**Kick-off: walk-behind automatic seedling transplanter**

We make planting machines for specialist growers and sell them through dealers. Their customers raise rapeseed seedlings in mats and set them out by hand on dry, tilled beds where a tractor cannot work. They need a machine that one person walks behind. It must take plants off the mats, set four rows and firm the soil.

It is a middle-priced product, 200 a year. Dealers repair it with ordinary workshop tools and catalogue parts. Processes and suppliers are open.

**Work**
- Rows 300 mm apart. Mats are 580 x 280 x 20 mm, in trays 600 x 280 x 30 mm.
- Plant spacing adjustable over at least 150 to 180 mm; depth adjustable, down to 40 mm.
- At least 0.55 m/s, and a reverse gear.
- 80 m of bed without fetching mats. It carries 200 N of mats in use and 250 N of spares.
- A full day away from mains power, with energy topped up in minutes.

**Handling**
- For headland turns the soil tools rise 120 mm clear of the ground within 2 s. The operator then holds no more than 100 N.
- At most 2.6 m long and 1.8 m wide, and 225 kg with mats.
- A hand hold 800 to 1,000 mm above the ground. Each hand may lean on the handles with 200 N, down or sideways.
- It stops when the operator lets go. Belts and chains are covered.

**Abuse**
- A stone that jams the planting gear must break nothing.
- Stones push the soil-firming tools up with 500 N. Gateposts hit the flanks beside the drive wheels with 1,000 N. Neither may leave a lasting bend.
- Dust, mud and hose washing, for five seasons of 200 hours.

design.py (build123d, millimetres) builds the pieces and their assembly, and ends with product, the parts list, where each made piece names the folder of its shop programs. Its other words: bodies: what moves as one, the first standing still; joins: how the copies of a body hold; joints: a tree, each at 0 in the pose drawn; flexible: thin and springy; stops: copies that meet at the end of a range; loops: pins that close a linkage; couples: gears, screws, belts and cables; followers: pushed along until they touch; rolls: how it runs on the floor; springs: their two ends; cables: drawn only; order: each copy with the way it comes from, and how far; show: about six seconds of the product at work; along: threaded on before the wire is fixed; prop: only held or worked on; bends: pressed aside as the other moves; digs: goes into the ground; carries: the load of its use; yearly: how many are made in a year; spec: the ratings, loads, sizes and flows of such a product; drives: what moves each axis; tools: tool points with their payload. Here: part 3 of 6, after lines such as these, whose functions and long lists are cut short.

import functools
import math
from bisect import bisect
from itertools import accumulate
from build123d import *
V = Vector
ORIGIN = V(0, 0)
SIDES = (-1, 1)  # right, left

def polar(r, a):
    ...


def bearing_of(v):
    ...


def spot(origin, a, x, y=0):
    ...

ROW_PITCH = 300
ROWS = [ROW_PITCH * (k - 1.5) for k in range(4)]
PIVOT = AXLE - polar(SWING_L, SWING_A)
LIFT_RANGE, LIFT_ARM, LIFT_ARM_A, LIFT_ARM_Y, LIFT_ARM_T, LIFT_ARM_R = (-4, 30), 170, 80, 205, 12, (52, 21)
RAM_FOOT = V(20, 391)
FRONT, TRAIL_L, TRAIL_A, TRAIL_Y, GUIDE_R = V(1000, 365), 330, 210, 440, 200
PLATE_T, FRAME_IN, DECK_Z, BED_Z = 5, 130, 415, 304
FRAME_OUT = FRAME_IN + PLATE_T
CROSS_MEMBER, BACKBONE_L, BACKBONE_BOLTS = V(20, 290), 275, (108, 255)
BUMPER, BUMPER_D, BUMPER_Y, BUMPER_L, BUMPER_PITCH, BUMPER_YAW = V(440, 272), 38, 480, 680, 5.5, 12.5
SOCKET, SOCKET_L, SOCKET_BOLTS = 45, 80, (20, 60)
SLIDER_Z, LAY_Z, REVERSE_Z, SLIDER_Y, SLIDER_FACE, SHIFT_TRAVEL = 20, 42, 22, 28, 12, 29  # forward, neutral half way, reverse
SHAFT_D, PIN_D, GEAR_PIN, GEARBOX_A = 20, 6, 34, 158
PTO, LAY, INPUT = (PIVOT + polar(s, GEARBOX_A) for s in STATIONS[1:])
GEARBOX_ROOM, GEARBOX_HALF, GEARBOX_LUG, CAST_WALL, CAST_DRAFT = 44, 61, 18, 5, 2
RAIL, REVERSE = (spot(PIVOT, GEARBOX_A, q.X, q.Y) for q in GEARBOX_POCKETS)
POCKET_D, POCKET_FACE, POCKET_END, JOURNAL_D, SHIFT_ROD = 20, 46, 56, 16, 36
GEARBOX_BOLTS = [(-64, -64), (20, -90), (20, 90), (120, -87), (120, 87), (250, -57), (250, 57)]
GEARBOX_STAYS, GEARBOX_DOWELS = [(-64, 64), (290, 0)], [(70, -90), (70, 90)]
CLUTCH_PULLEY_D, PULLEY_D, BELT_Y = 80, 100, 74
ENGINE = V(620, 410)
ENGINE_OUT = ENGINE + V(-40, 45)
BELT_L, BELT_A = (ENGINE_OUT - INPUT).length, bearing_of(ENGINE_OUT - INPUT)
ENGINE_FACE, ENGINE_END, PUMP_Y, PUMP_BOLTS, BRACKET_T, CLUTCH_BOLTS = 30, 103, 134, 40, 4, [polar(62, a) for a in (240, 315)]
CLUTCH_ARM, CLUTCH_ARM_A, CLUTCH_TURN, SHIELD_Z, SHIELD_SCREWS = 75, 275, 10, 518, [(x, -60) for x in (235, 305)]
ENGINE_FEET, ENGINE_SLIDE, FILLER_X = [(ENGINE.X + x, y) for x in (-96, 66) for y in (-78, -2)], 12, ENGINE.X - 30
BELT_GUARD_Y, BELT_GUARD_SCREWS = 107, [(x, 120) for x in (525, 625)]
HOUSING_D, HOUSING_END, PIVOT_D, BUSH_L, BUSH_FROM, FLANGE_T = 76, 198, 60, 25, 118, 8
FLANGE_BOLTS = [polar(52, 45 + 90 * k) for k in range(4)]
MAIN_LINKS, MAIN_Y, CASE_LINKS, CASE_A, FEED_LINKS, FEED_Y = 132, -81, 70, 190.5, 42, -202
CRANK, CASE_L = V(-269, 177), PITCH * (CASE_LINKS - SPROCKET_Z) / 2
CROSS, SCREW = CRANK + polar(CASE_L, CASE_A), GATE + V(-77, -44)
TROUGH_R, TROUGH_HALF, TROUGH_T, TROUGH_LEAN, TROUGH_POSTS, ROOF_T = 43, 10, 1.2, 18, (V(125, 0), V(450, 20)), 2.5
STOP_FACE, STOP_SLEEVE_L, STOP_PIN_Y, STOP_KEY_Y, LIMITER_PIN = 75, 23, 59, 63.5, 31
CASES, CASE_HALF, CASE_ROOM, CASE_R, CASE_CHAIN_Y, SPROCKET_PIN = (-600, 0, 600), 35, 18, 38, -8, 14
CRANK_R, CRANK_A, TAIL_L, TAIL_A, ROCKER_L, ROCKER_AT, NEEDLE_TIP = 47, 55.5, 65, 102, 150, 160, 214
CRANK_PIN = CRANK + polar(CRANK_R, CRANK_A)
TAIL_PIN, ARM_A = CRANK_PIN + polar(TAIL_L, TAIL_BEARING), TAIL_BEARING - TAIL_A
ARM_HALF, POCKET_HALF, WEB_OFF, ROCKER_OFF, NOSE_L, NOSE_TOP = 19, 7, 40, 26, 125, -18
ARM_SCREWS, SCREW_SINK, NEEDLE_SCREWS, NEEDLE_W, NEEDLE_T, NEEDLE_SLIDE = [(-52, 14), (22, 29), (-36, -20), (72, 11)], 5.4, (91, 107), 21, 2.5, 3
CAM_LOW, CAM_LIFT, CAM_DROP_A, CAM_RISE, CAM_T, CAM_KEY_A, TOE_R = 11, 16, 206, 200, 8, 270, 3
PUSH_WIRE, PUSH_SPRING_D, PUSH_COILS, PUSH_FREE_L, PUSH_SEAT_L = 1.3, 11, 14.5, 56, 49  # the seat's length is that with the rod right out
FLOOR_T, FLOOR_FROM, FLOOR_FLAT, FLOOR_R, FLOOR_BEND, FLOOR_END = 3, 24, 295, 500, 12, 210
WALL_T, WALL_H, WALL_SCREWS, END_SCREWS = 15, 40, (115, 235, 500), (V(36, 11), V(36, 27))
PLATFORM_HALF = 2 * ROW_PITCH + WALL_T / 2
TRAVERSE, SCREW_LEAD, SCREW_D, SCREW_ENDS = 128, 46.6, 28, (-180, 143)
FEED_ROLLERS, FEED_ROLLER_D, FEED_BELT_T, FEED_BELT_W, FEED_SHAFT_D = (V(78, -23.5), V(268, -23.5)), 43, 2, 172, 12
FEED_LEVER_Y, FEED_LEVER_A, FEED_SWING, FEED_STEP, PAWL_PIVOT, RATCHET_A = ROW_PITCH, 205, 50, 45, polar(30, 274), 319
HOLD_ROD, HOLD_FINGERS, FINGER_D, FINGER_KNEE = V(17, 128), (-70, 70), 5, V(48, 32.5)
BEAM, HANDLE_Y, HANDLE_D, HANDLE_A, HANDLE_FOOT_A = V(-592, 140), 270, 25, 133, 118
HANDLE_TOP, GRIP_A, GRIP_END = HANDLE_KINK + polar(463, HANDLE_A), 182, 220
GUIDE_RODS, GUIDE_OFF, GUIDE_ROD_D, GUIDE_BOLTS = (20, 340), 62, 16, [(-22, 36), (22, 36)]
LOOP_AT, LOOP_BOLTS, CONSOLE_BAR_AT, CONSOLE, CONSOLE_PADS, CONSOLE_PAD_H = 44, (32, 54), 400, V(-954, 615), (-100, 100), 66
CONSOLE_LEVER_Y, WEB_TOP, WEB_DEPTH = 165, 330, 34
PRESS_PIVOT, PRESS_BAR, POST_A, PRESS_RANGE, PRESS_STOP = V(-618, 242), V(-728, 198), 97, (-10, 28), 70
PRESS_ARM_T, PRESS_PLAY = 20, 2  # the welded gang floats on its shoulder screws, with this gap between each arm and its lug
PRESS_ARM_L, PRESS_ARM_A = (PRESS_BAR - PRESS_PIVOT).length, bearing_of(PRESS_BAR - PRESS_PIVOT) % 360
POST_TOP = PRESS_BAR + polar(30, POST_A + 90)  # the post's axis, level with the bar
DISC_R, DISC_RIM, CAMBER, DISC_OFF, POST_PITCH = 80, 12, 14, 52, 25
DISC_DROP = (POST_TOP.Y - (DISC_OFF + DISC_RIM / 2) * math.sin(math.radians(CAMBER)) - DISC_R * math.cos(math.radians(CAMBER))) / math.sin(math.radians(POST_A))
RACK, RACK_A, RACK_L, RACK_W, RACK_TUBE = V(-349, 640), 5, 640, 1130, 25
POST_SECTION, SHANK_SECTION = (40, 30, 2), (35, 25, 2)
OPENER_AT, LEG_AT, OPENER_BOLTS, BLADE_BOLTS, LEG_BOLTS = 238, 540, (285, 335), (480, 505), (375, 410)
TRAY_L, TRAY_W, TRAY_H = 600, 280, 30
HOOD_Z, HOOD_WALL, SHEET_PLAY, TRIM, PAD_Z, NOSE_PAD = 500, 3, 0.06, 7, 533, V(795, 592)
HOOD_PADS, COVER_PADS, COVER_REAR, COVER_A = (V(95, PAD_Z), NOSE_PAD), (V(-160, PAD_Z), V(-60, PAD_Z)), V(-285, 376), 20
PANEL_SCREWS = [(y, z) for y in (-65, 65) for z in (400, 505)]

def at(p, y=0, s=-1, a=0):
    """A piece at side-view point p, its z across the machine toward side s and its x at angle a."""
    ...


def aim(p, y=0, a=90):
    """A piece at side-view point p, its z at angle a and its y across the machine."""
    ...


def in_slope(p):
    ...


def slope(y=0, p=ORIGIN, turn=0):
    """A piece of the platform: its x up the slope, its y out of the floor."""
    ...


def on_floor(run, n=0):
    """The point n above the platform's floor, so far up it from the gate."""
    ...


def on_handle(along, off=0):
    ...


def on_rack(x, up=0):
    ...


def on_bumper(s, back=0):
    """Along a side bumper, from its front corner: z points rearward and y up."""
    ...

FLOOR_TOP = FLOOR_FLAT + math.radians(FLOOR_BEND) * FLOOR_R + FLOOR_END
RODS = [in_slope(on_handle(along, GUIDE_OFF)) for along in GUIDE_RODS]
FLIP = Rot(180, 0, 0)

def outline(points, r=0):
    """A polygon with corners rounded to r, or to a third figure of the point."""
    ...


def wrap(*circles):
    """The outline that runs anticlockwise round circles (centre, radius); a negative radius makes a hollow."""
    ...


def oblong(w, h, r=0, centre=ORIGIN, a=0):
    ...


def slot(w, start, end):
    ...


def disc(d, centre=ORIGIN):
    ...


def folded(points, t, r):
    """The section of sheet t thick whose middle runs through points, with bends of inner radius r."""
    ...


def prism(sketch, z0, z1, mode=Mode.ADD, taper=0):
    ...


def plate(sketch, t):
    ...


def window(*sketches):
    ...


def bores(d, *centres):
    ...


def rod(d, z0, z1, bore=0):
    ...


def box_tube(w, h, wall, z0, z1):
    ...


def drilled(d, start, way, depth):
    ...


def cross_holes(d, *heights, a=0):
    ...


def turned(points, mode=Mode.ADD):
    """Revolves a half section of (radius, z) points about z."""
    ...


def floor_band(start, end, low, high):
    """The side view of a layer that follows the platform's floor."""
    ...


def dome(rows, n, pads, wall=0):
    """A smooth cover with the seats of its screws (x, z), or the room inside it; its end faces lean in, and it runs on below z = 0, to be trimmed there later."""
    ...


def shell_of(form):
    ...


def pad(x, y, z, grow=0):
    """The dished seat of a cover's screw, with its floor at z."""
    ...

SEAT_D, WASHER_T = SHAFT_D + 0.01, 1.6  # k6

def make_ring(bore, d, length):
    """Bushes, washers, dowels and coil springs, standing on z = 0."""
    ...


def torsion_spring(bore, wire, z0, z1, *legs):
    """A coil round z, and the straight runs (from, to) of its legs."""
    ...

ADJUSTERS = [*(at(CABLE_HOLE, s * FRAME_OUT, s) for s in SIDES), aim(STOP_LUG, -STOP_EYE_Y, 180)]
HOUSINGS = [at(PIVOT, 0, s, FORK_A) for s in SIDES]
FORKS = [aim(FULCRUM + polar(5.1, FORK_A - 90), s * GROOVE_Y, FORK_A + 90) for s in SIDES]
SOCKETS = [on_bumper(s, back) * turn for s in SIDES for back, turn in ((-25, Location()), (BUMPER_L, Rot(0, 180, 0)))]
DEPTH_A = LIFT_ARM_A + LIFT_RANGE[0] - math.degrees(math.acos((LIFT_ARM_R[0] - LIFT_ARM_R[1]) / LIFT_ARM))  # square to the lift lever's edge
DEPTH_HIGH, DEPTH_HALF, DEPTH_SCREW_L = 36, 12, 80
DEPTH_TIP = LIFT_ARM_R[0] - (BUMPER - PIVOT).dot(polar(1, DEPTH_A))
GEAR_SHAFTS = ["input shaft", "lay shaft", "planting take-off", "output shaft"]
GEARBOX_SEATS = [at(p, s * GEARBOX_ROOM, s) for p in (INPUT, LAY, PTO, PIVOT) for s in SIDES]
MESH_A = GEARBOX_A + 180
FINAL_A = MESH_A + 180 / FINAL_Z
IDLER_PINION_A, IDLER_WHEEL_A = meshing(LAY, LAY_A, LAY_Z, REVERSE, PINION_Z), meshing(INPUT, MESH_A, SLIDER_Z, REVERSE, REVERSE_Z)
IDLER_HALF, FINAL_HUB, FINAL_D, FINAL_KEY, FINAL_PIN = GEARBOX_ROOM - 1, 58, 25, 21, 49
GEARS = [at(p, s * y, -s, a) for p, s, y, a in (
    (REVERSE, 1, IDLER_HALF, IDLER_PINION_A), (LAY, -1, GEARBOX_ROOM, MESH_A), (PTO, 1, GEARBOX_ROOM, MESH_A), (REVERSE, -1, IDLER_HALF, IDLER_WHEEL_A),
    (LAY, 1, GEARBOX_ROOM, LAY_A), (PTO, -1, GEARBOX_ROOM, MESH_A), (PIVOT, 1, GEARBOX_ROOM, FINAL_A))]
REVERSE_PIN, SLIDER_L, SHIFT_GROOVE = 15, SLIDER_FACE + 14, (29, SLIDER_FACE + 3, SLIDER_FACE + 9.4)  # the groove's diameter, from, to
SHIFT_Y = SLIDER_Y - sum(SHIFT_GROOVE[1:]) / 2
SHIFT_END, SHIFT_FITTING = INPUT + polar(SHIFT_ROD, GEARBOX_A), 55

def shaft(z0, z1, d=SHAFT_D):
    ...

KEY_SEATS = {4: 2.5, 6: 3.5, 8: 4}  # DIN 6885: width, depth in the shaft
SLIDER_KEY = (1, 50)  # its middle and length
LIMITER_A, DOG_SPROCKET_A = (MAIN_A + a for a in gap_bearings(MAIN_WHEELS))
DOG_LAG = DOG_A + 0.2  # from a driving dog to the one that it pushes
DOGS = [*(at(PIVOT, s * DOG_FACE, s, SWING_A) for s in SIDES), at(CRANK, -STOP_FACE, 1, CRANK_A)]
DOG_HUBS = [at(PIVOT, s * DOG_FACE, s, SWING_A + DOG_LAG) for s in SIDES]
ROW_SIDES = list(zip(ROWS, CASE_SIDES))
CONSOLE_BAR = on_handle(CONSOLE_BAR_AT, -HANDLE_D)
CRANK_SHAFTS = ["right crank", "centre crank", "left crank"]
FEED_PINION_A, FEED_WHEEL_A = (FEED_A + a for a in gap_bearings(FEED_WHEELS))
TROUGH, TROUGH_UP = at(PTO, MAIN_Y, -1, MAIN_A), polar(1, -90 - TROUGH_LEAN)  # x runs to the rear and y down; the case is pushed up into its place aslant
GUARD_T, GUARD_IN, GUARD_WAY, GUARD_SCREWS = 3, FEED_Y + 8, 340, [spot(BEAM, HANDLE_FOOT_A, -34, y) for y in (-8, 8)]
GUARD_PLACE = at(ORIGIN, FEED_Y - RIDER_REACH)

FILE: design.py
ROW_CRANKS = [CRANK_SHAFTS[k] for k in (0, 1, 1, 2)]


def cam_lift(a):
    """How far the toe is drawn back when it lies at angle a of the crank."""
    return CAM_LIFT * min(max(((CAM_DROP_A - a) % 360 - 20) / CAM_RISE, 0), 1)


def make_snail_cam(bore=11.98, keyed=True):
    def flank(f):
        a, r = CAM_DROP_A - 20 - f * CAM_RISE, CAM_LOW + TOE_R + f * CAM_LIFT
        return polar(r, a) - polar(TOE_R, a + math.degrees(math.atan(CAM_LIFT / math.radians(CAM_RISE) / r)))

    high, ramp = CAM_LOW + CAM_LIFT, [flank(k / 10) for k in range(11)]
    with BuildPart() as p:
        with BuildSketch():
            with BuildLine():
                for k in range(0, 10, 2):
                    ThreePointArc(*ramp[k:k + 3])
                ThreePointArc(ramp[-1], polar(high, CAM_DROP_A + 70), polar(high, CAM_DROP_A + 8))
                Polyline(polar(high, CAM_DROP_A + 8), polar(CAM_LOW, CAM_DROP_A + 22))
                ThreePointArc(polar(CAM_LOW, CAM_DROP_A + 22), polar(CAM_LOW, CAM_DROP_A), ramp[0])
            make_face()
        extrude(amount=CAM_T)
        bores(bore)
        if keyed:
            window(oblong(7.8, 4, 0, polar(3.9, CAM_KEY_A), CAM_KEY_A))  # DIN 6885, 4 x 4
    return p.part


def arm_outline():
    tip = [spot(ORIGIN, TAIL_A, TAIL_L + 14, s * 14) for s in SIDES]
    return outline([(NOSE_L, NOSE_TOP, 3), (NOSE_L, 11, 5), (80, 19), (46, 22), (14, 48), (tip[0].X, tip[0].Y, 12), (tip[1].X, tip[1].Y, 12), (-27, 32), (-42, 22), (-82, 19), (-82, -14), (-50, -20), (-22, -39, 20), (22, -38, 20), (38, NOSE_TOP)], 8)


def arm_pocket():
    """Room for cam, fork and spring."""
    return disc(58) + oblong(60, 22, 4, V(32, 0)) + oblong(20, 19, 4, V(-28, 0)) + oblong(60, 13, 0, V(-40, 0)) + oblong(9, 21, 4, V(-67.5, 0))


BUFFER_AT = 56


def make_planting_arm():
    with BuildPart() as p:
        prism(arm_outline(), -ARM_HALF, POCKET_HALF)
        prism(arm_pocket(), -POCKET_HALF, POCKET_HALF, Mode.SUBTRACT)
        drilled(12, (NOSE_L, 0, 0), (-1, 0, 0), NOSE_L - BUFFER_AT + 1)
        bores(16, ORIGIN, polar(TAIL_L, TAIL_A))
        bores(5, *ARM_SCREWS)
        for x in NEEDLE_SCREWS:
            drilled(5, (x, NOSE_TOP, 0), (0, 1, 0), 11.6)
    return p.part


PLANTERS = [at(CRANK_PIN, y, -1, ARM_A) for y in ROWS]
ARM_SEALS, ARM_CAPS = ([at(q, y + way * s * (ARM_HALF - 3.5), way * s) for y, s in ROW_SIDES for q in (CRANK_PIN, TAIL_PIN)] for way in (1, -1))


def make_arm_cover():
    with BuildPart() as p:
        prism(arm_outline(), POCKET_HALF, ARM_HALF)
        bores(16, ORIGIN, polar(TAIL_L, TAIL_A))
        bores(5.5, *ARM_SCREWS)
        for x, y in ARM_SCREWS:
            drilled(10, (x, y, ARM_HALF), (0, 0, -1), SCREW_SINK)
    return p.part


def make_rod_buffer():
    return make_ring(8.5, 12.1, 12)  # takes the fork's blow over the last 2 of its stroke


def make_needle():
    """Takes 21 of each 23.3 that the platform moves. Its slots set the bite, row by row."""
    knee, tip = V(NOSE_L + 6, NOSE_TOP - NEEDLE_T / 2), V(NEEDLE_TIP, -8.5)
    blade = Plane(knee, x_dir=tip - knee, z_dir=polar(1, bearing_of(tip - knee) + 90))
    length = (tip - knee).length
    with BuildPart() as p:
        plate(folded([(NEEDLE_SCREWS[0] - 11, knee.Y), knee, tip], NEEDLE_T, 4 * NEEDLE_T), NEEDLE_W)
        extrude(blade * oblong(70, 8, 3.9, V(length, 0)), amount=3, both=True, mode=Mode.SUBTRACT)  # two prongs, pointed from the inside
        extrude(blade * outline([(length - 14, -4), (length + 1, -9.5), (length + 1, 9.5), (length - 14, 4)]), amount=3, both=True, mode=Mode.SUBTRACT)
        for x in NEEDLE_SCREWS:
            extrude(Plane.XZ.offset(-NOSE_TOP) * slot(5.5, V(x - NEEDLE_SLIDE, 0), V(x + NEEDLE_SLIDE, 0)), amount=NEEDLE_T, mode=Mode.SUBTRACT)
    return p.part


FORK_WEB = (-6.8, -4.1)


def fork_web():
    return wrap(((-23, -5), 0), (ORIGIN, 10), ((CAM_LIFT, 0), 10), ((58, -7), 0), ((58, 7), 0), ((CAM_LIFT, 0), 10), (ORIGIN, 10), ((-23, 5), 0))


def fork_blocks():
    """The toe, which rides on the cam, and the boss for the rod."""
    return wrap(((-23, -5), 0), ((-CAM_LOW - TOE_R, 0), TOE_R), ((-23, 5), 0)), oblong(13, 14, 0, V(51.5, 0))


def fork_slot():
    return wrap((ORIGIN, 6.2), ((CAM_LIFT + 0.5, 0), 6.2))


def make_push_fork():
    with BuildPart() as p:
        prism(fork_web(), *FORK_WEB)
        for block in fork_blocks():
            prism(block, FORK_WEB[1], 6.5)
        window(fork_slot())
        drilled(7.96, (58, 0, 0), (-1, 0, 0), 13)
    return p.part


DRAWN_BACK = cam_lift(ARM_A + 180 - CRANK_A) + 0.03
PUSHERS = [q * Pos(-DRAWN_BACK, 0, 0) for q in PLANTERS]


def make_lip_seal(shaft_d, seat_d, width):
    """At its free size: the lip is 0.5 under the shaft, and the skin 0.2 over the seat (ISO 6194)."""
    lip, heel, skin = (shaft_d - 0.5) / 2, (shaft_d + 0.4) / 2, (seat_d + 0.2) / 2
    with BuildPart() as p:
        turned([(heel, 0), (skin, 0), (skin, width), (heel, width), (lip, width / 2)])
    return p.part


def make_push_rod():
    return make_ring(0, 8, NEEDLE_TIP - 3 - 46)


def make_pusher():
    with BuildPart() as p:
        prism(oblong(16, 17, 2, V(0, 1.5)), 0, 6)
        bores(7.96)
    return p.part


def make_push_spring():
    """Cocked and let fly once a plant, so it is shot peened."""
    return make_ring(PUSH_SPRING_D - 2 * PUSH_WIRE, PUSH_SPRING_D, PUSH_SEAT_L - DRAWN_BACK)


def make_rocker():
    with BuildPart() as p:
        plate(wrap((ORIGIN, 13), ((ROCKER_L, 0), 12)), 10)
        bores(14)
        bores(11.98, (ROCKER_L, 0))
    return p.part


# ==== Platform traverse
SCREW_NAME = "self-reversing lead screw 28 x 46.6, cross-grooved, stroke 256, with nut and swivel finger"
NUT_L, NUT_SCREWS = 36, [polar(20, a) for a in (90, 270)]


def make_traverse_screw():
    first, r = -WALL_T / 2 - NUT_L / 2 - TRAVERSE, SCREW_D / 2
    with BuildPart() as p:
        shaft(FEED_Y - 24, 200)
        rod(SEAT_D, SCREW_ENDS[0] - 12, SCREW_ENDS[1] + 12)
        for z0, z1 in ((SCREW_ENDS[0], first - 3), (first + 2 * TRAVERSE + 3, SCREW_ENDS[1])):
            rod(SCREW_D - 1.5, z0, z1)
        for k in range(11):  # the lands between the crossing grooves
            z, s = first + SCREW_LEAD * (k + 0.5) / 2, (-1) ** k
            lozenge = Solid.extrude(Plane.XZ * outline([(-r, z), (0, z - SCREW_LEAD / 2 + 4), (r, z), (0, z + SCREW_LEAD / 2 - 4)]), (0, s * (r + 1), 0))
            add(lozenge & Solid.make_cylinder(r, 2 * TRAVERSE + 6, Plane.XY.offset(first - 3)))
        cross_holes(PIN_D, FEED_Y - SPROCKET_PIN, 188)
    return p.part


SCREW_PLACE = at(SCREW, 0, 1, FEED_WHEEL_A)


def make_traverse_nut():
    with BuildPart() as p:
        rod(52, 0, NUT_L)
        extrude(Plane.YZ * disc(18, V(0, NUT_L / 2)), amount=31)  # cap of the finger
        bores(SCREW_D + 0.1)
        for q in NUT_SCREWS:
            drilled(5, (q.X, q.Y, NUT_L), (0, 0, -1), 14)
    return p.part


def make_cam_tube():
    with BuildPart() as p:
        rod(28, SCREW_ENDS[1] + 14, FEED_LEVER_Y + TRAVERSE + 10, SHAFT_D + 0.4)
        cross_holes(PIN_D, 188)
    return p.part


def make_hook_cam():
    with BuildPart() as p:
        plate(wrap((ORIGIN, 20), ((22, -12), 11), ((36, 0), 6), ((27, 14), -6)), 10)
        bores(28.4)
    return p.part


HOOK_Y, HOOK_A = TRAVERSE - 3, 112  # each strikes the feed lever as the platform turns round, five and a half turns after the other


# ==== Seedling platform
BEARERS = (-2 * ROW_PITCH, 0, 2 * ROW_PITCH)


def screw_holes(d, ys, high, depth, runs=WALL_SCREWS):
    """Holes square to the floor, from so high above it."""
    for run in runs:
        for y in ys:
            drilled(d, on_floor(run, high) + V(0, 0, y), on_floor(run) - on_floor(run, 1), depth)

def make_platform_floor():
    with BuildPart() as p:
        plate(floor_band(FLOOR_FROM, FLOOR_TOP, -FLOOR_T, 0), 2 * PLATFORM_HALF)
        with Locations(*[((FEED_ROLLERS[0].X + FEED_ROLLERS[1].X) / 2, 0, y) for y in ROWS]):
            Box((FEED_ROLLERS[1] - FEED_ROLLERS[0]).length + 42, 10, FEED_BELT_W + 6, mode=Mode.SUBTRACT)  # belt windows
        screw_holes(5.5, BEARERS, 0, FLOOR_T)
    return p.part


def make_divider():
    with BuildPart() as p:
        plate(floor_band(FLOOR_FROM, FLOOR_TOP, 0, WALL_H), WALL_T)
        window(outline([on_floor(FLOOR_TOP - 40, WALL_H + 1), on_floor(FLOOR_TOP + 1, 12), on_floor(FLOOR_TOP + 1, WALL_H + 1)]))
    return p.part


def make_platform_wall():
    with BuildPart() as p:
        add(make_divider())
        screw_holes(5.5, [0], WALL_H, WALL_H)
        bores(5, *END_SCREWS, (74, 22), (98, 22))
        bores(3, (108, 24))
    return p.part


EXTENSION_FROM = 405


def make_top_extension():
    length = FLOOR_TOP + 24 - EXTENSION_FROM
    with BuildPart() as p:
        prism(oblong(length, 2 * PLATFORM_HALF, 5, V(length / 2, 0)), 0, 8)
        window(*(oblong(2 * length - 130, 2 * ROW_PITCH - 40, 15, V(0, s * ROW_PITCH)) for s in SIDES))
        bores(5.5, *((WALL_SCREWS[-1] - EXTENSION_FROM, y) for y in BEARERS))
    return p.part


def bearer(*lobe):
    low, high = RODS
    top = [(*tuple(on_floor(run, -FLOOR_T - low))[:2], r) for run, low, r in ((50, 0, 0), (FLOOR_FLAT, 0, 0), (EXTENSION_FROM - 5, 0, 0), (EXTENSION_FROM - 5, 8, 4.5), (540, 8, 0))]
    with BuildPart() as p:
        plate(outline([*top, high + V(20, -20), high + V(-25, -20), (330, -70), low + V(25, -20), low + V(-25, -20), *lobe, (50, -42)], 6), WALL_T)
        window(outline([(300, -18), (400, -32), (470, -48), (462, -92), (300, -54)], 8), outline([(135, -34), (250, -38), (258, -60), (low.X + 26, low.Y + 2), (low.X + 20, low.Y + 22), (125, low.Y + 24)], 5))
        bores(GUIDE_ROD_D, *RODS)
        bores(FEED_SHAFT_D + 0.2, *FEED_ROLLERS)
        screw_holes(5, [0], -FLOOR_T, 26)
        for q in RODS:
            drilled(6, q - V(0, 20), (0, 1, 0), 13)
    return p.part


def make_outer_bearer():
    return bearer((80, -55))


def make_centre_bearer():
    nut = in_slope(SCREW)
    with BuildPart() as p:
        add(bearer((70, -96), *((nut.X + x, nut.Y + y, 22) for x, y in ((26, -30), (-28, -30), (-28, 30)))))
        bores(SCREW_D + 2, nut)
        bores(5.5, *(nut + q for q in NUT_SCREWS))
    return p.part


def make_guide_rod():
    with BuildPart() as p:
        rod(GUIDE_ROD_D, -PLATFORM_HALF, PLATFORM_HALF)
    return p.part


def make_end_plate():
    with BuildPart() as p:
        plate(outline([(4, 1), (50, 1), (52, 58), (34, 68), (30, 150), (4, 150)], 5), 3)
        bores(5.5, *END_SCREWS)
        window(oblong(6.6, 34, 3.2, V(HOLD_ROD.X, 122)), oblong(6.6, 24, 3.2, V(HOLD_ROD.X, 78)))  # the upper slot sets the fingers' height over the mat
    return p.part


def make_hold_down_rod():
    with BuildPart() as p:
        rod(10, -PLATFORM_HALF, PLATFORM_HALF)
        for s in SIDES:
            drilled(6, (0, 0, s * PLATFORM_HALF), (0, 0, -s), 20)
        cross_holes(FINGER_D + 0.1, *(y + off for y in ROWS for off in HOLD_FINGERS), a=bearing_of(FINGER_KNEE - HOLD_ROD))
    return p.part


def finger_path():
    """From the rod, which the leaves pass under, round the needle's path and up the mat, 10 above it."""
    knee = FINGER_KNEE - HOLD_ROD
    return [knee.normalized() * -6, knee, knee + V(260, 0)]


def make_hold_down_finger():
    with BuildPart() as p:
        with BuildLine() as path:
            FilletPolyline(*finger_path(), radius=12)
        sweep(Plane(finger_path()[0], z_dir=finger_path()[1]) * disc(FINGER_D), path.wire())
    return p.part


def make_clamp_knob():
    with BuildPart() as p:
        turned([(0, -16), (3, -16), (3, 0), (6, 0), (6, 10), (12, 14), (12, 26, 3), (0, 26)])
    return p.part


# ==== Mat feed
ROLLER_BODIES, RATCHET_PINS = ["feed roller", "idle roller"], (-7.2, 10.2, -25.5)


def make_roller_shaft():
    with BuildPart() as p:
        rod(FEED_SHAFT_D, -PLATFORM_HALF - 8, PLATFORM_HALF + 8)
        cross_holes(4, *ROWS, *(FEED_LEVER_Y + y for y in RATCHET_PINS), *(s * (PLATFORM_HALF + 2.3) for s in SIDES))
    return p.part


ROLLER_PIN_A = RATCHET_A - 12


def roller_outline():
    r = FEED_ROLLER_D / 2
    return [polar(radius, 22.5 * k + a) for k in range(16) for radius, a in ((r, -6), (r, 6), (r - 2, 8), (r - 2, 14.5))]


def make_feed_roller():
    with BuildPart() as p:
        plate(outline(roller_outline()), FEED_BELT_W)
        bores(FEED_SHAFT_D + 0.2)
        cross_holes(4, 0)
    return p.part


ROLLERS = [slope(y, q, ROLLER_PIN_A) for q in FEED_ROLLERS for y in ROWS]


def make_feed_belt():
    """Stretched 3 per cent over its rollers."""
    span, r = (FEED_ROLLERS[1] - FEED_ROLLERS[0]).length, FEED_ROLLER_D / 2
    with BuildPart() as p:
        plate(wrap((ORIGIN, r + FEED_BELT_T), ((span, 0), r + FEED_BELT_T)), FEED_BELT_W)
        window(wrap((ORIGIN, r), ((span, 0), r)))
        with Locations(*[(x, s * (r + FEED_BELT_T + 1), z) for s in SIDES for x in range(5, int(span), 36) for z in (-60, -20, 20, 60)]):
            Box(4, 2.5, 20)  # studs
    return p.part


RATCHET_ROOT, RATCHET_TIP, RATCHET_RAKE, RATCHET_LAND = 14.5, 18.5, 4, 20


def make_ratchet_wheel():
    with BuildPart() as p:
        plate(outline([polar(r, RATCHET_A + FEED_STEP * k + a) for k in range(360 // FEED_STEP) for r, a in ((RATCHET_ROOT, -RATCHET_LAND), (RATCHET_ROOT, 0), (RATCHET_TIP, RATCHET_RAKE))]), 10)
        bores(FEED_SHAFT_D)
        cross_holes(4, 0, a=ROLLER_PIN_A)
    return p.part


def make_feed_lever():
    heel = math.degrees(math.asin((-FEED_ROLLERS[0].Y - FLOOR_T - 4) / 26))  # its heels stop on the floor
    with BuildPart() as p:
        plate(wrap((polar(58, FEED_LEVER_A), 6), (PAWL_PIVOT, 8), (polar(26, heel - FEED_SWING), 4), (polar(26, 180 - heel), 4), ((-36, -4), -9)), 10)
        bores(FEED_SHAFT_D + 0.1)
        bores(6, PAWL_PIVOT)
    return p.part


def make_pawl():
    root = polar(RATCHET_ROOT, RATCHET_A)
    nose = spot(root, bearing_of(polar(RATCHET_ROOT, RATCHET_A - RATCHET_LAND) - root), 1.9, 1.53)
    with BuildPart() as p:
        plate(wrap((ORIGIN, 7.5), (nose - PAWL_PIVOT, 1.5)), 10)
        bores(8.1)
    return p.part


PAWL_TIPS = (spot(ORIGIN, -98, 8.3, -14), spot(ORIGIN, -7, 7.8, 7) + V(0, 0, 9))  # under the lever, and on the pawl's back


def make_pawl_spring():
    legs = []
    for tip, a, z in zip(PAWL_TIPS, (-95, -20), (20.2, 16)):
        legs += [(polar(4.95, a) + V(0, 0, z), V(tip.X, tip.Y, z)), (V(tip.X, tip.Y, z + 0.6), tip)]
    return torsion_spring(9, 0.8, 15.3, 20.9, *legs)


SPRING_TIPS = (V(30, -FEED_ROLLERS[0].Y - FLOOR_T - 0.6, -22), V(23, -16.7, 4))


def make_return_spring():
    fixed, moving = SPRING_TIPS
    return torsion_spring(14, 1.6, -23, -11, (V(-3, 7.2, -22), fixed), (V(-3, -7.2, -12), V(moving.X, moving.Y, -12)), (V(moving.X, moving.Y, -12.8), moving))


# ==== Press gang


def make_press_bar():
    with BuildPart() as p:
        box_tube(30, 30, 2, -490, 490)
    return p.part


PRESS_MITRE = PRESS_ARM_A - POST_A - 90


def make_press_arm():
    end, slant = PRESS_ARM_L - 15 / math.cos(math.radians(PRESS_MITRE)), 15 * math.tan(math.radians(PRESS_MITRE))
    with BuildPart() as p:
        extrude(Plane.XZ * outline([(-15, -16), (15, -16), (15, end - slant), (-15, end + slant)]), amount=PRESS_ARM_T / 2, both=True)
        cross_holes(12.2, 0, a=90)
        cross_holes(6, PRESS_STOP, a=90)
    return p.part


def make_spring_eye():
    # The two on the rear beam are coated white with it
    with BuildPart() as p:
        plate(wrap(((-12, -12), 0), ((12, -12), 0), (ORIGIN, 9)), 5)
        bores(8)
    return p.part


PRESS_SPRING_Y, SPRING_EYES = 345, [(q + polar(half + 12, a), a) for q, half, a in ((BEAM, 20, HANDLE_FOOT_A + 90), (PRESS_BAR, 15, POST_A + 180))]
PRESS_PULL = SPRING_EYES[1][0] - SPRING_EYES[0][0]


def make_press_spring():
    """Pulls with 118 N: each pair of discs presses with 75 N, and the nose stays on its guide wheels. z runs from eye to eye."""
    wire, r, hook, length = 2.8, 11.6, 13.9, PRESS_PULL.length
    with BuildPart() as p:
        rod(2 * r + wire, hook + 9, length - hook - 9, 2 * r - wire)
        for z, out in ((hook, -1), (length - hook, 1)):
            root, *bow = V(0, r, z - 11 * out), *(V(0, q.X, z + out * q.Y) for q in (polar(r, a) for a in (0, 70, 140)))
            sweep(Plane(root, z_dir=(0, 0, out)) * disc(wire - 0.1), Wire([Edge.make_line(root, bow[0]), Edge.make_three_point_arc(*bow)]))
    return p.part


def make_post_lug():
    with BuildPart() as p:
        plate(outline([(-36, 42), (-36, 18), (-22, -22), (22, -22), (36, 18), (36, 42)], 5), 8)
        window(oblong(30.4, 30.4, 2))
        bores(9, *((s * POST_PITCH, 30) for s in SIDES))
    return p.part


STUBS = [Pos(0, 0, -DISC_DROP) * Rot(-s * (90 + CAMBER), 0, 0) for s in SIDES]


def make_press_post():
    with BuildPart() as p:
        box_tube(25, 25, 2, -DISC_DROP - 18, 98)
        cross_holes(9, *(POST_PITCH * k for k in range(-1, 4)), a=90)
        for q in STUBS:
            extrude(q * disc(12.2), amount=20, mode=Mode.SUBTRACT)
    return p.part


POSTS = [aim(POST_TOP, y, POST_A) for y in ROWS]


def make_post_nut_bar():
    """Slides down inside the post, and clamps one wall of it to the lug."""
    with BuildPart() as p:
        prism(oblong(16, 8), -POST_PITCH - 12, 98)
        cross_holes(8, -POST_PITCH, POST_PITCH, a=90)
    return p.part


def make_stub_axle():
    z = DISC_OFF - 5
    with BuildPart() as p:
        turned([(0, 7), (6, 7), (6, 15), (9, 15), (9, z), (6, z), (6, z + 7.5), (5, z + 7.5), (5, z + 38), (4, z + 39), (0, z + 39)])
    return p.part


DISCS = [q * stub for q in POSTS for stub in STUBS]
CLIP_GROOVE = (33.7, 5, 6.3)  # DIN 472 for a 32 bore: diameter, from, to


def make_press_disc():
    with BuildPart() as p:
        turned([(13, -10), (30, -10), (DISC_R, -DISC_RIM / 2, 1.5), (DISC_R, DISC_RIM / 2, 1.5), (30, 10), (16.5, 10), (15.96, 9.5), (15.96, -5), (13, -5)])  # 0.08 tight on the bearing
        prism(disc(CLIP_GROOVE[0]), *CLIP_GROOVE[1:], Mode.SUBTRACT)
    return p.part


DISC_BODIES = [f"press disc {k + 1}" for k in range(8)]


def make_disc_circlip():
    eyes = [V(s * 5.8, -12.7) for s in SIDES]
    with BuildPart() as p:
        prism(disc(CLIP_GROOVE[0]) - disc(28.6, V(0, -0.6)) + [disc(5.4, q) for q in eyes], 0, 1.2)
        window(oblong(6.6, 10, 0, V(0, -14)))
        bores(2.5, *eyes)
    return p.part


SCRAPER_X, SCRAPER_Z, SCRAPER_SCREWS = -76, -50, (0, 15)


def make_scraper_arm():
    with BuildPart() as p:
        plate(folded([(9, -14), (SCRAPER_X + 1.5, -14), (SCRAPER_X + 1.5, 24)], 3, 3), 26)
        for y in SCRAPER_SCREWS:
            drilled(5.5, (SCRAPER_X, y, 0), (1, 0, 0), 3)
    return p.part


def make_scraper():
    half = [(16, 40), (22, -38), (50, -62), (40, -120), (26, -120), (18, -70)]
    with BuildPart() as p:
        prism(outline([(s * y, z) for s in SIDES for y, z in half[::s]], 3), -2, 0)
        bores(5.5, *((y, SCRAPER_Z) for y in SCRAPER_SCREWS))
    return p.part


# ==== Tray rack and furrow openers


def make_rack_rail():
    with BuildPart() as p:
        box_tube(RACK_TUBE, RACK_TUBE, 1.5, -RACK_W / 2 + RACK_TUBE, RACK_W / 2 - RACK_TUBE)
    return p.part


def make_rack_side():
    with BuildPart() as p:
        box_tube(RACK_TUBE, RACK_TUBE, 1.5, 0, RACK_L)
    return p.part


def make_opener_bar():
    with BuildPart() as p:
        box_tube(POST_SECTION[0], RACK_TUBE, 3, -RACK_W / 2 + RACK_TUBE, RACK_W / 2 - RACK_TUBE)
    return p.part


def make_rack_leg():
    with BuildPart() as p:
        box_tube(RACK_TUBE, RACK_TUBE, 1.5, 0, LEG_BOLTS[1] + 14)
        cross_holes(9, *LEG_BOLTS, a=90)
        for z in LEG_BOLTS:
            drilled(14, (0, 0, z), (0, 1, 0), RACK_TUBE)  # the screw's head passes the outer wall
    return p.part


def make_opener_post():
    with BuildPart() as p:
        box_tube(*POST_SECTION, 0, OPENER_BOLTS[1] + 22)  # post, bar and shank bear all that the wheels can pull, 1.3 kN at one blade
        cross_holes(9, *OPENER_BOLTS, a=90)
    return p.part


OPENERS = [aim(on_rack(OPENER_AT), y, RACK_A - 90) * Rot(0, 0, 180) for y in ROWS]


def make_opener_shank():
    with BuildPart() as p:
        box_tube(*SHANK_SECTION, 120, BLADE_BOLTS[1] + 25)
        cross_holes(9, *range(OPENER_BOLTS[1], 130, -25), *BLADE_BOLTS, a=90)  # it stands fully raised; six holes lower, the blades reach 36 below the wheels
    return p.part


def blade(s):
    """Two of them close to a wedge ahead of the shank; z points down."""
    with BuildPart() as p:
        prism(folded([(-22, s * 14), (24, s * 14), (100, s * 1.7)], 3, 5), 440, 560)
        extrude(Plane.XZ * outline([(-30, 466), (110, 451), (110, 522), (-30, 550)]), amount=20, both=True, mode=Mode.INTERSECT)
        cross_holes(9, *BLADE_BOLTS, a=90)
    return p.part


def make_right_blade():
    return blade(1)


def make_left_blade():
    return blade(-1)


# ==== Nursery trays and seedling mats, which the machine only carries


def make_nursery_tray():
    with BuildPart() as p:
        prism(oblong(TRAY_L - 12, TRAY_W - 12, 4), 0, TRAY_H)
        for z in (0, TRAY_H - 6):
            prism(oblong(TRAY_L, TRAY_W, 6), z, z + (6 if z else 2))
        with GridLocations(48, 0, 12, 1):
            Box(4, TRAY_W - 2, TRAY_H, align=(Align.CENTER, Align.CENTER, Align.MIN))  # ribs
        prism(oblong(TRAY_L - 16, TRAY_W - 16, 2), 2, TRAY_H, Mode.SUBTRACT)
    return p.part


TRAYS = [aim(on_rack(x, RACK_TUBE + k * TRAY_H), (TRAY_W + 2) * (j - 1.5), RACK_A + 90) for k, x in enumerate((335, 305)) for j in range(4)]


def make_spare_mat():
    with BuildPart() as p:
        prism(oblong(580, 260, 4), 2, 24)
    return p.part


def seedlings(spots):
    """A stem and a leaf on each place."""
    plants = []
    for k, place in enumerate(spots):
        high = 58 + 13 * (k * 3 % 4)
        leaf = Pos(0, 0, high) * Rot(0, 0, 137 * k) * Rot(24, 0, 0) * Solid.extrude(outline([(26 * math.cos(t * math.pi / 4), 20 * math.sin(t * math.pi / 4)) for t in range(8)]), (0, 0, 1))
        plants.append(place * (Solid.extrude(oblong(2.5, 2.5), (0, 0, high + 0.5)) + leaf))
    return Part(Compound([s for plant in plants for s in plant.solids()]).wrapped)


def make_spare_seedlings():
    return seedlings([Pos(41 * (i - 6), 41 * (j - 2.5), 24) for i in range(13) for j in range(6)])


def make_mat():
    with BuildPart() as p:
        plate(floor_band(FLOOR_FROM, FLOOR_FROM + 470, 0, 20), 280)
        with Locations((170, 0)):
            Box(250, 5, FEED_BELT_W + 6, mode=Mode.SUBTRACT)  # pressed in by the belt's studs
    return p.part


def make_seedlings():
    stand = lambda run, z: Location(Plane(on_floor(run, 20) + V(0, 0, z), x_dir=(0, 0, 1), z_dir=on_floor(run, 1) - on_floor(run)))
    return seedlings([stand(80 + 40 * i, 41 * (j - 2.5)) for i in range(11) for j in range(6)])


# ==== Covers
HOOD_ROWS = [(25, 116, 50), (135, 121, 62), (245, 128, 92), (355, 148, 120), (465, 164, 136), (575, 170, 140), (685, 168, 134), (795, 150, 112), (905, 85, 55)]  # x, half width, height


def hood_form(wall=0):
    return dome(HOOD_ROWS, 4, [(q.X, q.Y - HOOD_Z) for q in HOOD_PADS], wall)


def hood_arch():
    """The opening for cowl, air cleaner and silencer."""
    return Plane.XZ * outline([(130, -5, 0), (130, -20, 0), (720, -20, 0), (720, -5, 0), (640, 43, 60), (330, 43, 200)])


def hood_filler():
    return disc(100, V(FILLER_X, 0))  # round the tank's cap, with room for fingers


def make_hood():
    with BuildPart() as p:
        shell_of(hood_form)
        extrude(hood_arch(), amount=200, both=True, mode=Mode.SUBTRACT)
        window(hood_filler())
        bores(6.6, *((q.X, 0) for q in HOOD_PADS))
    return p.part


COVER_PLACE = aim(COVER_REAR, 0, COVER_A + 90)
PANEL_PLACE = Location(Plane.YZ.offset(COVER_REAR.X))


def cover_form(wall=0):
    """Its open underside lies on z = 0; its top is level on the machine."""
    back, top = COVER_PLACE.inverse(), PAD_Z + 15 - wall
    with BuildPart() as p:
        loft([Pos(0, 0, -TRIM) * oblong(328 - 2.07 * wall, 245 - 2 * wall, 25 - wall, V(164 - TRIM * math.tan(math.radians(COVER_A)) + 0.03 * wall, 0)), back * Pos(COVER_REAR.X + 136 + 0.2 * wall, 0, top) * oblong(272 - 1.6 * wall, 212 - 1.8 * wall, 25 - wall)], ruled=True)
        fillet(max(p.faces(), key=lambda f: (COVER_PLACE * f).center().Z).edges(), 14 - wall)
        add([back * pad(q.X, 0, q.Y, wall) for q in COVER_PADS], mode=Mode.SUBTRACT)
        fillet([edge for wire in max(p.faces(), key=lambda f: len(f.inner_wires())).inner_wires() for edge in wire.edges()], 6 - wall)
    return p.part


def lever_slot():
    return oblong(16, 56, 7.9, V(0, 490))


def cover_slot():
    return COVER_PLACE.inverse() * PANEL_PLACE * lever_slot()


def make_rear_cover():
    back = COVER_PLACE.inverse()
    with BuildPart() as p:
        shell_of(cover_form)
        for sketch in (cover_slot(), *(back * PANEL_PLACE * disc(5.5, V(q)) for q in PANEL_SCREWS)):
            extrude(sketch, amount=6, both=True, mode=Mode.SUBTRACT)
        for q in COVER_PADS:
            extrude(back * Pos(q.X, 0, q.Y) * disc(6.6), amount=6, both=True, mode=Mode.SUBTRACT)
    return p.part


def make_lever_panel():
    with BuildPart() as p:
        prism(oblong(160, 140, 10, V(0, 458)), -2, 0)
        window(lever_slot())
        bores(5.5, *PANEL_SCREWS)
    return p.part


def console_form(wall=0):
    rows = [(-240, 50, 52), (-160, 61, 78), (-80, 65, 85), (0, 66, 86), (80, 65, 85), (160, 61, 78), (240, 50, 52)]
    return dome(rows, 3, [(x, CONSOLE_PAD_H) for x in (0, *CONSOLE_PADS)], wall)


def console_slots():
    return Sketch() + [slot(14, V(s * CONSOLE_LEVER_Y, -2), V(s * CONSOLE_LEVER_Y, 44)) for s in SIDES]


def make_console():
    with BuildPart() as p:
        shell_of(console_form)
        bores(6.6, *((x, 0) for x in CONSOLE_PADS))
        bores(16)
        window(console_slots())
    return p.part


COVER_SEATS = [*(aim(q + V(0, SHEET_PLAY)) for q in (*COVER_PADS, *HOOD_PADS)), *(aim(CONSOLE + V(0, CONSOLE_PAD_H + SHEET_PLAY), y) for y in CONSOLE_PADS)]


# ==== Controls


def make_stop_switch():
    with BuildPart() as p:
        turned([(0, -26), (7, -26), (7, -8), (8.5, -HOOD_WALL - 0.1), (7.9, -HOOD_WALL - 0.1), (7.9, 0), (11, 0), (11, 4), (8, 4), (8, 14, 2), (0, 14)])
    return p.part


LEVER_NAME = "clutch hand lever with clamp for 25 mm tube, cable travel 13"
LEVER_AT, LEVER_PIVOT, LEVER_RANGE, LEVER_CABLE = 82, V(-6, -28), 28, -55


def make_lever_bracket():
    with BuildPart() as p:
        extrude(Plane.YZ * disc(35), amount=9, both=True)
        plate(outline([(-16, -14), (9, -14), (24, -42), (52, -48), (52, -62), (14, -64), (-16, -36)], 3), 18)
        plate(oblong(14, 16, 2, V(0, 22)), 14)  # clamp screw
        prism(wrap((LEVER_PIVOT, 9.1), (LEVER_PIVOT + polar(60, 243 - LEVER_RANGE), 5.3), (LEVER_PIVOT + polar(60, 243), 5.3)), -5.1, 5.1, Mode.SUBTRACT)
        plate(disc(6, LEVER_PIVOT), 22)
        drilled(HANDLE_D, (-30, 0, 0), (1, 0, 0), 60)
        drilled(6, (-16, LEVER_CABLE, 0), (1, 0, 0), 70)  # for the cable
    return p.part


LEVERS = [at(HANDLE_TOP + polar(LEVER_AT, GRIP_A), s * HANDLE_Y, -1, GRIP_A - 180) for s in SIDES]


def make_hand_lever():
    knee = polar(32, 243)
    with BuildPart() as p:
        plate(wrap((ORIGIN, 9), (knee, 7)), 10)
        plate(folded([knee, (-46, -33), (-88, -54), (-112, -78)], 10, 40), 10)
        with Locations((-112, -78)):
            Sphere(7.5)
        bores(6.1)
    return p.part


RUN_NAME = "hold-to-run lever with clamp for 25 mm tube, cable travel 13"
RUN_PLACE, RUN_RANGE, RUN_CABLE = at(HANDLE_TOP + polar(65.5, GRIP_A), -HANDLE_Y, -1, GRIP_A - 180), 22, V(0, 34, 29)


def make_run_bracket():
    with BuildPart() as p:
        extrude(Plane.YZ * disc(35), amount=5, both=True)
        rod(10, 0, 25.9)
        prism(wrap((ORIGIN, 9), ((46, RUN_CABLE.Y), 7)), 21, 25.9)
        prism(oblong(8, 12, 2, V(46, RUN_CABLE.Y)), 21, 35)
        rod(6, 0, 32.1)
        rod(12, 32.1, 35)
        drilled(HANDLE_D, (-30, 0, 0), (1, 0, 0), 60)
        drilled(6, RUN_CABLE + V(38, 0), (1, 0, 0), 16)  # for the cable
    return p.part


def make_run_lever():
    """Pressed down on the grip, it closes the main clutch."""
    with BuildPart() as p:
        prism(wrap((ORIGIN, 9), ((0, RUN_CABLE.Y), 6), ((-40, 44), 5)), 26, 32)
        prism(folded([(-36, 44), (-70, 52), (-104, 66)], 6, 30), -10, 32)
        bores(6.1)
    return p.part


CONTROL_NAME = "gear lever with three notches and clamp for 25 mm tube, for a push-pull cable, travel 29"
CONTROL_AT, CONTROL_OFF, CONTROL_A, CONTROL_CABLE = 130, 32, 188, 56


def make_control_base():
    with BuildPart() as p:
        extrude(Plane.YZ * wrap((ORIGIN, 17.5), ((-24, 17.5), 0), ((-24, -17.5), 0)), amount=12, both=True)
        prism(wrap(((0, 10), 12), ((0, CONTROL_OFF), 16)), -8, 18)
        prism(disc(8, V(0, CONTROL_OFF)), 18, 26)
        prism(disc(18, V(0, CONTROL_OFF)), 26, 30)
        extrude(Plane.YZ * wrap((ORIGIN, HANDLE_D / 2), ((-30, 0), HANDLE_D / 2)), amount=30, both=True, mode=Mode.SUBTRACT)
        bores(6.6, (0, -16))
    return p.part


CONTROL = at(on_handle(CONTROL_AT), -HANDLE_Y, 1, HANDLE_A)


def make_control_lever():
    with BuildPart() as p:
        plate(wrap((ORIGIN, 14), ((66, 0), 6)), 8)
        extrude(Plane.YZ.offset(66) * Pos(0, 7) * disc(24), amount=66)
        bores(8.1)
    return p.part


PANEL_NAME = "notched control lever with clamp for 25 mm square tube, cable travel 13"
PANEL_PIVOT, PANEL_LEVER_A, PANEL_CABLE = V(30, 36), 115, 25
PANEL_BASES = [at(CONSOLE_BAR, s * CONSOLE_LEVER_Y + 13, -1, HANDLE_A - 90) for s in SIDES]
PANEL_EYE = spot(CONSOLE_BAR, HANDLE_A - 90, PANEL_PIVOT.X, PANEL_PIVOT.Y)


def make_console_lever_base():
    with BuildPart() as p:
        plate(oblong(35, 41.5, 3, V(0, -3.25)), 20)
        prism(wrap(((6, 12), 5), (PANEL_PIVOT, 15)), 0, 10)
        prism(disc(8, PANEL_PIVOT), 10, 16)
        prism(disc(18, PANEL_PIVOT), 16, 20)
        window(oblong(25, 50, 2, V(0, -12.5)))
        drilled(6.6, (-30, -16, 0), (1, 0, 0), 60)
    return p.part


def make_console_lever():
    with BuildPart() as p:
        plate(wrap((ORIGIN, 13), ((0, -PANEL_CABLE), 5)) + wrap((ORIGIN, 7), ((88, 0), 4)), 6)
        plate(wrap(((88, 0), 5), ((102, 0), 8)), 10)
        bores(8.1)
    return p.part


CLAMPS = [CONTROL * Pos(0, -16, 0), *(q * Pos(0, -16, 0) * Rot(0, 90, 0) for q in PANEL_BASES)]


# ==== Where each copy stands, and the body that it moves with (a list of bodies is shared out evenly)
def both(name):
    return [f"right {name}", f"left {name}"]


def rows(name):
    return [f"{name} {k + 1}" for k in range(len(ROWS))]


PLACES = {
    "Side plate": ([at(ORIGIN, s * (FRAME_IN + PLATE_T / 2)) for s in SIDES], "frame"),
    "Cable adjuster": (ADJUSTERS, "frame"),
    "Adjuster nut": ([q * side for q in ADJUSTERS for side in (Location(), FLIP * Pos(0, 0, PLATE_T))], "frame"),
    "Cross member": ([at(CROSS_MEMBER)], "frame"),
    "Backbone": ([aim(CROSS_MEMBER - V(20, 0), 0, 180)], "frame"),
    "Backbone sleeve": ([at(V(-x, CROSS_MEMBER.Y), CASE_HALF) for x in BACKBONE_BOLTS], "frame"),
    "Engine bed": ([Pos(0, 0, BED_Z)], "frame"),
    "Valve deck": ([Pos(0, 0, DECK_Z)], "frame"),
    "Nose plate": ([at(V(960, 340))], "frame"),
    "Pivot housing": (HOUSINGS, "frame"),
    "Housing flange": ([q * Pos(0, 0, FRAME_OUT) for q in HOUSINGS], "frame"),
    "Flange bolt": ([q * Pos(c.X, c.Y, FRAME_OUT + FLANGE_T) for q in HOUSINGS for c in FLANGE_BOLTS], "frame"),
    "Flange nut": ([q * Pos(c.X, c.Y, FRAME_IN) * FLIP for q in HOUSINGS for c in FLANGE_BOLTS], "frame"),
    "Pivot bush": ([at(PIVOT, s * y, s) for s in SIDES for y in (BUSH_FROM, LIFT_ARM_Y - LIFT_ARM_T / 2 - BUSH_L - 0.2)], "frame"),
    "Front housing": ([at(FRONT, s * 122, s) for s in SIDES], "frame"),
    "Front bush": ([at(FRONT, s * 122.5, s) for s in SIDES], "frame"),
    "Ram lug": ([at(RAM_FOOT, s * 16) for s in SIDES], "frame"),
    "Fork lug": ([q * Rot(0, 0, 90 * s) for q, s in zip(FORKS, SIDES)], "frame"),
    "Chain roof": ([TROUGH * Pos(0, -TROUGH_R - 0.5, 0) * Rot(90, 0, 0)], "frame"),
    "Cover post": ([aim(p - V(0, HOOD_WALL)) for p in (*COVER_PADS, HOOD_PADS[0])], "frame"),
    "Nose post": ([aim(NOSE_PAD - V(0, HOOD_WALL))], "frame"),
    "Bumper cross tube": ([at(BUMPER, 0, 1, BUMPER_PITCH)], "frame"),
    "Depth lug": ([at(BUMPER, s * LIFT_ARM_Y, -1, DEPTH_A) for s in SIDES], "frame"),
    "Depth screw": ([aim(spot(BUMPER, DEPTH_A, DEPTH_TIP + DEPTH_SCREW_L, DEPTH_HIGH), s * LIFT_ARM_Y, DEPTH_A) for s in SIDES], "frame"),
    "Depth nut": ([aim(spot(BUMPER, DEPTH_A, DEPTH_HALF, DEPTH_HIGH), s * LIFT_ARM_Y, DEPTH_A) for s in SIDES], "frame"),
    "Bumper socket": (SOCKETS, "frame"),
    "Bumper tube": ([on_bumper(s) for s in SIDES], "frame"),
    "Bumper plug": ([q * FLIP for q in SOCKETS], "frame"),
    "Bumper bolt": ([q * Pos(0, SOCKET / 2, SOCKET_BOLTS[1]) * Rot(-90, 0, 0) for q in SOCKETS], "frame"),
    "Bumper nut": ([q * Pos(0, -SOCKET / 2, SOCKET_BOLTS[1]) * Rot(90, 0, 0) for q in SOCKETS], "frame"),
    "Bumper gusset": ([on_bumper(s, BUMPER_L - SOCKET_L) * Location(Plane((s * SOCKET / 2, 0, 0), x_dir=(0, 0, 1), z_dir=(0, -s, 0))) * Rot(0, 0, -BUMPER_YAW) for s in SIDES], "frame"),
    "Case strut": ([on_bumper(s, BUMPER_L - 40) * Pos(0, SOCKET / 2 + 10, 0) * Rot(0, s * BUMPER_YAW, 0) for s in SIDES], "frame"),
    "Engine block": ([at(ENGINE)], "frame"),
    "Engine cowl": ([at(ENGINE)], "frame"),
    "Engine tank": ([at(ENGINE)], "frame"),
    "Engine shaft": ([at(ENGINE_OUT, 0, 1)], "engine"),
    "Engine key": ([at(ENGINE_OUT, 73, 1) * Pos(7, 0, 0)], "engine"),
    "Clutch pulley": ([at(ENGINE_OUT, BELT_Y, 1)], "engine"),
    "Clutch plate": ([at(ENGINE_OUT)], "frame"),
    "Clutch arm": ([at(ENGINE_OUT)], "clutch arm"),
    "Pump bracket": ([at(ENGINE_OUT)], "frame"),
    "Bracket bolt": ([at(ENGINE_OUT + q, ENGINE_FACE + BRACKET_T + 8, 1) for q in CLUTCH_BOLTS], "frame"),
    "Pump coupling": ([at(ENGINE_OUT, 0, 1)], "engine"),
    "Heat shield": ([Pos(0, 0, SHIELD_Z)], "frame"),
    "Clutch washer": ([at(ENGINE_OUT, ENGINE_END + 1, 1)], "engine"),
    "Clutch bolt": ([at(ENGINE_OUT, ENGINE_END + 6, 1)], "engine"),
    "Engine washer": ([Pos(x, y, BED_Z - 6) * FLIP for x, y in ENGINE_FEET], "frame"),
    "Engine bolt": ([Pos(x, y, BED_Z - 8) * FLIP for x, y in ENGINE_FEET], "frame"),
    "Engine nut": ([Pos(x, y, BED_Z + 16) for x, y in ENGINE_FEET], "frame"),
    "Input pulley": ([at(INPUT, BELT_Y, 1, GEARBOX_A)], "input shaft"),
    "Drive belt": ([at(INPUT, BELT_Y, -1, BELT_A)], "frame"),
    "Belt guard": ([Pos(0, 0, BED_Z)], "frame"),
    "Guard screw": ([*(Pos(x, y, BED_Z + 2) for x, y in BELT_GUARD_SCREWS), *(Pos(x, y, SHIELD_Z + 1) for x, y in SHIELD_SCREWS), *(GUARD_PLACE * Pos(q.X, q.Y, GUARD_T) for q in GUARD_SCREWS)], "frame"),
    "Gearbox half": ([at(PIVOT, 0, s, GEARBOX_A) for s in SIDES], "frame"),
    "Gearbox dowel": ([at(spot(PIVOT, GEARBOX_A, *q), 12) for q in GEARBOX_DOWELS], "frame"),

    "Gearbox bolt": ([at(spot(PIVOT, GEARBOX_A, *q), -GEARBOX_LUG) for q in GEARBOX_BOLTS], "frame"),
    "Gearbox nut": ([at(spot(PIVOT, GEARBOX_A, *q), GEARBOX_LUG, 1) for q in GEARBOX_BOLTS], "frame"),
    "Gearbox stay": ([at(spot(PIVOT, GEARBOX_A, *q), -146) for q in GEARBOX_STAYS], "frame"),
    "Stay spacer": ([at(spot(PIVOT, GEARBOX_A, *q), s * GEARBOX_LUG, s) for s in SIDES for q in GEARBOX_STAYS], "frame"),
    "Stay nut": ([at(spot(PIVOT, GEARBOX_A, *q), s * FRAME_OUT, s) for s in SIDES for q in GEARBOX_STAYS], "frame"),
    "Gearbox bearing outer": (GEARBOX_SEATS, "frame"),
    "Gearbox bearing inner": (GEARBOX_SEATS, GEAR_SHAFTS),
    "Gearbox cap": ([at(p, s * GEARBOX_HALF, s) for p, s in ((LAY, -1), (LAY, 1), (PTO, 1), (INPUT, -1))], "frame"),
    "Pinion": (GEARS[:3], ["reverse shaft", *GEAR_SHAFTS[1:3]]),
    "Lay wheel": (GEARS[4:5], "lay shaft"),
    "Take-off wheel": (GEARS[5:6], "planting take-off"),
    "Final wheel": (GEARS[6:], "output shaft"),
    "Gear pin": ([*(q * Pos(0, 0, GEAR_PIN) for q in GEARS[:3]), GEARS[3] * Pos(0, 0, REVERSE_PIN)], ["reverse shaft", *GEAR_SHAFTS[1:3], "reverse shaft"]),
    "Wheel pin": ([*(q * Pos(0, 0, GEAR_PIN) for q in GEARS[4:6]), GEARS[6] * Pos(0, 0, FINAL_PIN) * Rot(0, 0, 90)], GEAR_SHAFTS[1:]),
    "Final key": ([GEARS[6] * Pos(FINAL_D / 2 - KEY_SEATS[8], 0, FINAL_KEY)], "output shaft"),
    "Reverse wheel": (GEARS[3:4], "reverse shaft"),
    "Reverse shaft": ([at(REVERSE, 0, 1, IDLER_PINION_A)], "reverse shaft"),
    "Reverse bush": ([at(REVERSE, s * (IDLER_HALF + 0.1), s) for s in SIDES], "frame"),
    "Sliding pinion": ([at(INPUT, SLIDER_Y, -1, MESH_A)], "sliding pinion"),
    "Slider key": ([at(INPUT, SLIDER_KEY[0], 1, MESH_A) * Pos(6.5, 0, 0)], "input shaft"),
    "Shift rail": ([at(RAIL)], "frame"),
    "Shift hub": ([at(RAIL, POCKET_FACE)], "shift fork"),
    "Shift fork": ([at(INPUT, SHIFT_Y, -1, GEARBOX_A)], "shift fork"),
    "Shift fitting": ([at(SHIFT_END, -GEARBOX_HALF)], "frame"),
    "Shift rod": ([at(SHIFT_END, SHIFT_Y + 3)], "shift fork"),
    "Gearbox plug": ([at(SHIFT_END, GEARBOX_HALF, 1)], "frame"),
    "Input shaft": ([at(INPUT, 0, 1, MESH_A)], "input shaft"),
    "Lay shaft": ([at(LAY, 0, 1, MESH_A)], "lay shaft"),
    "Take-off shaft": ([at(PTO, 0, 1, MESH_A)], "planting take-off"),
    "Output shaft": ([at(PIVOT, 0, 1, FINAL_A)], "output shaft"),
    "Torque limiter": ([at(PTO, MAIN_Y, -1, LIMITER_A)], "planting take-off"),
    "Dog hub": (DOG_HUBS, "output shaft"),
    "Dog sprocket": ([at(CRANK, -STOP_FACE, 1, CRANK_A - DOG_LAG)], "planting clutch sprocket"),
    "Dog sleeve": (DOGS[:2], both("sleeve")),
    "Stop sleeve": (DOGS[2:], "planting sleeve"),
    "Stop pin": ([aim(CRANK - polar(14, CRANK_A), -STOP_PIN_Y, CRANK_A + 180)], "planting sleeve"),
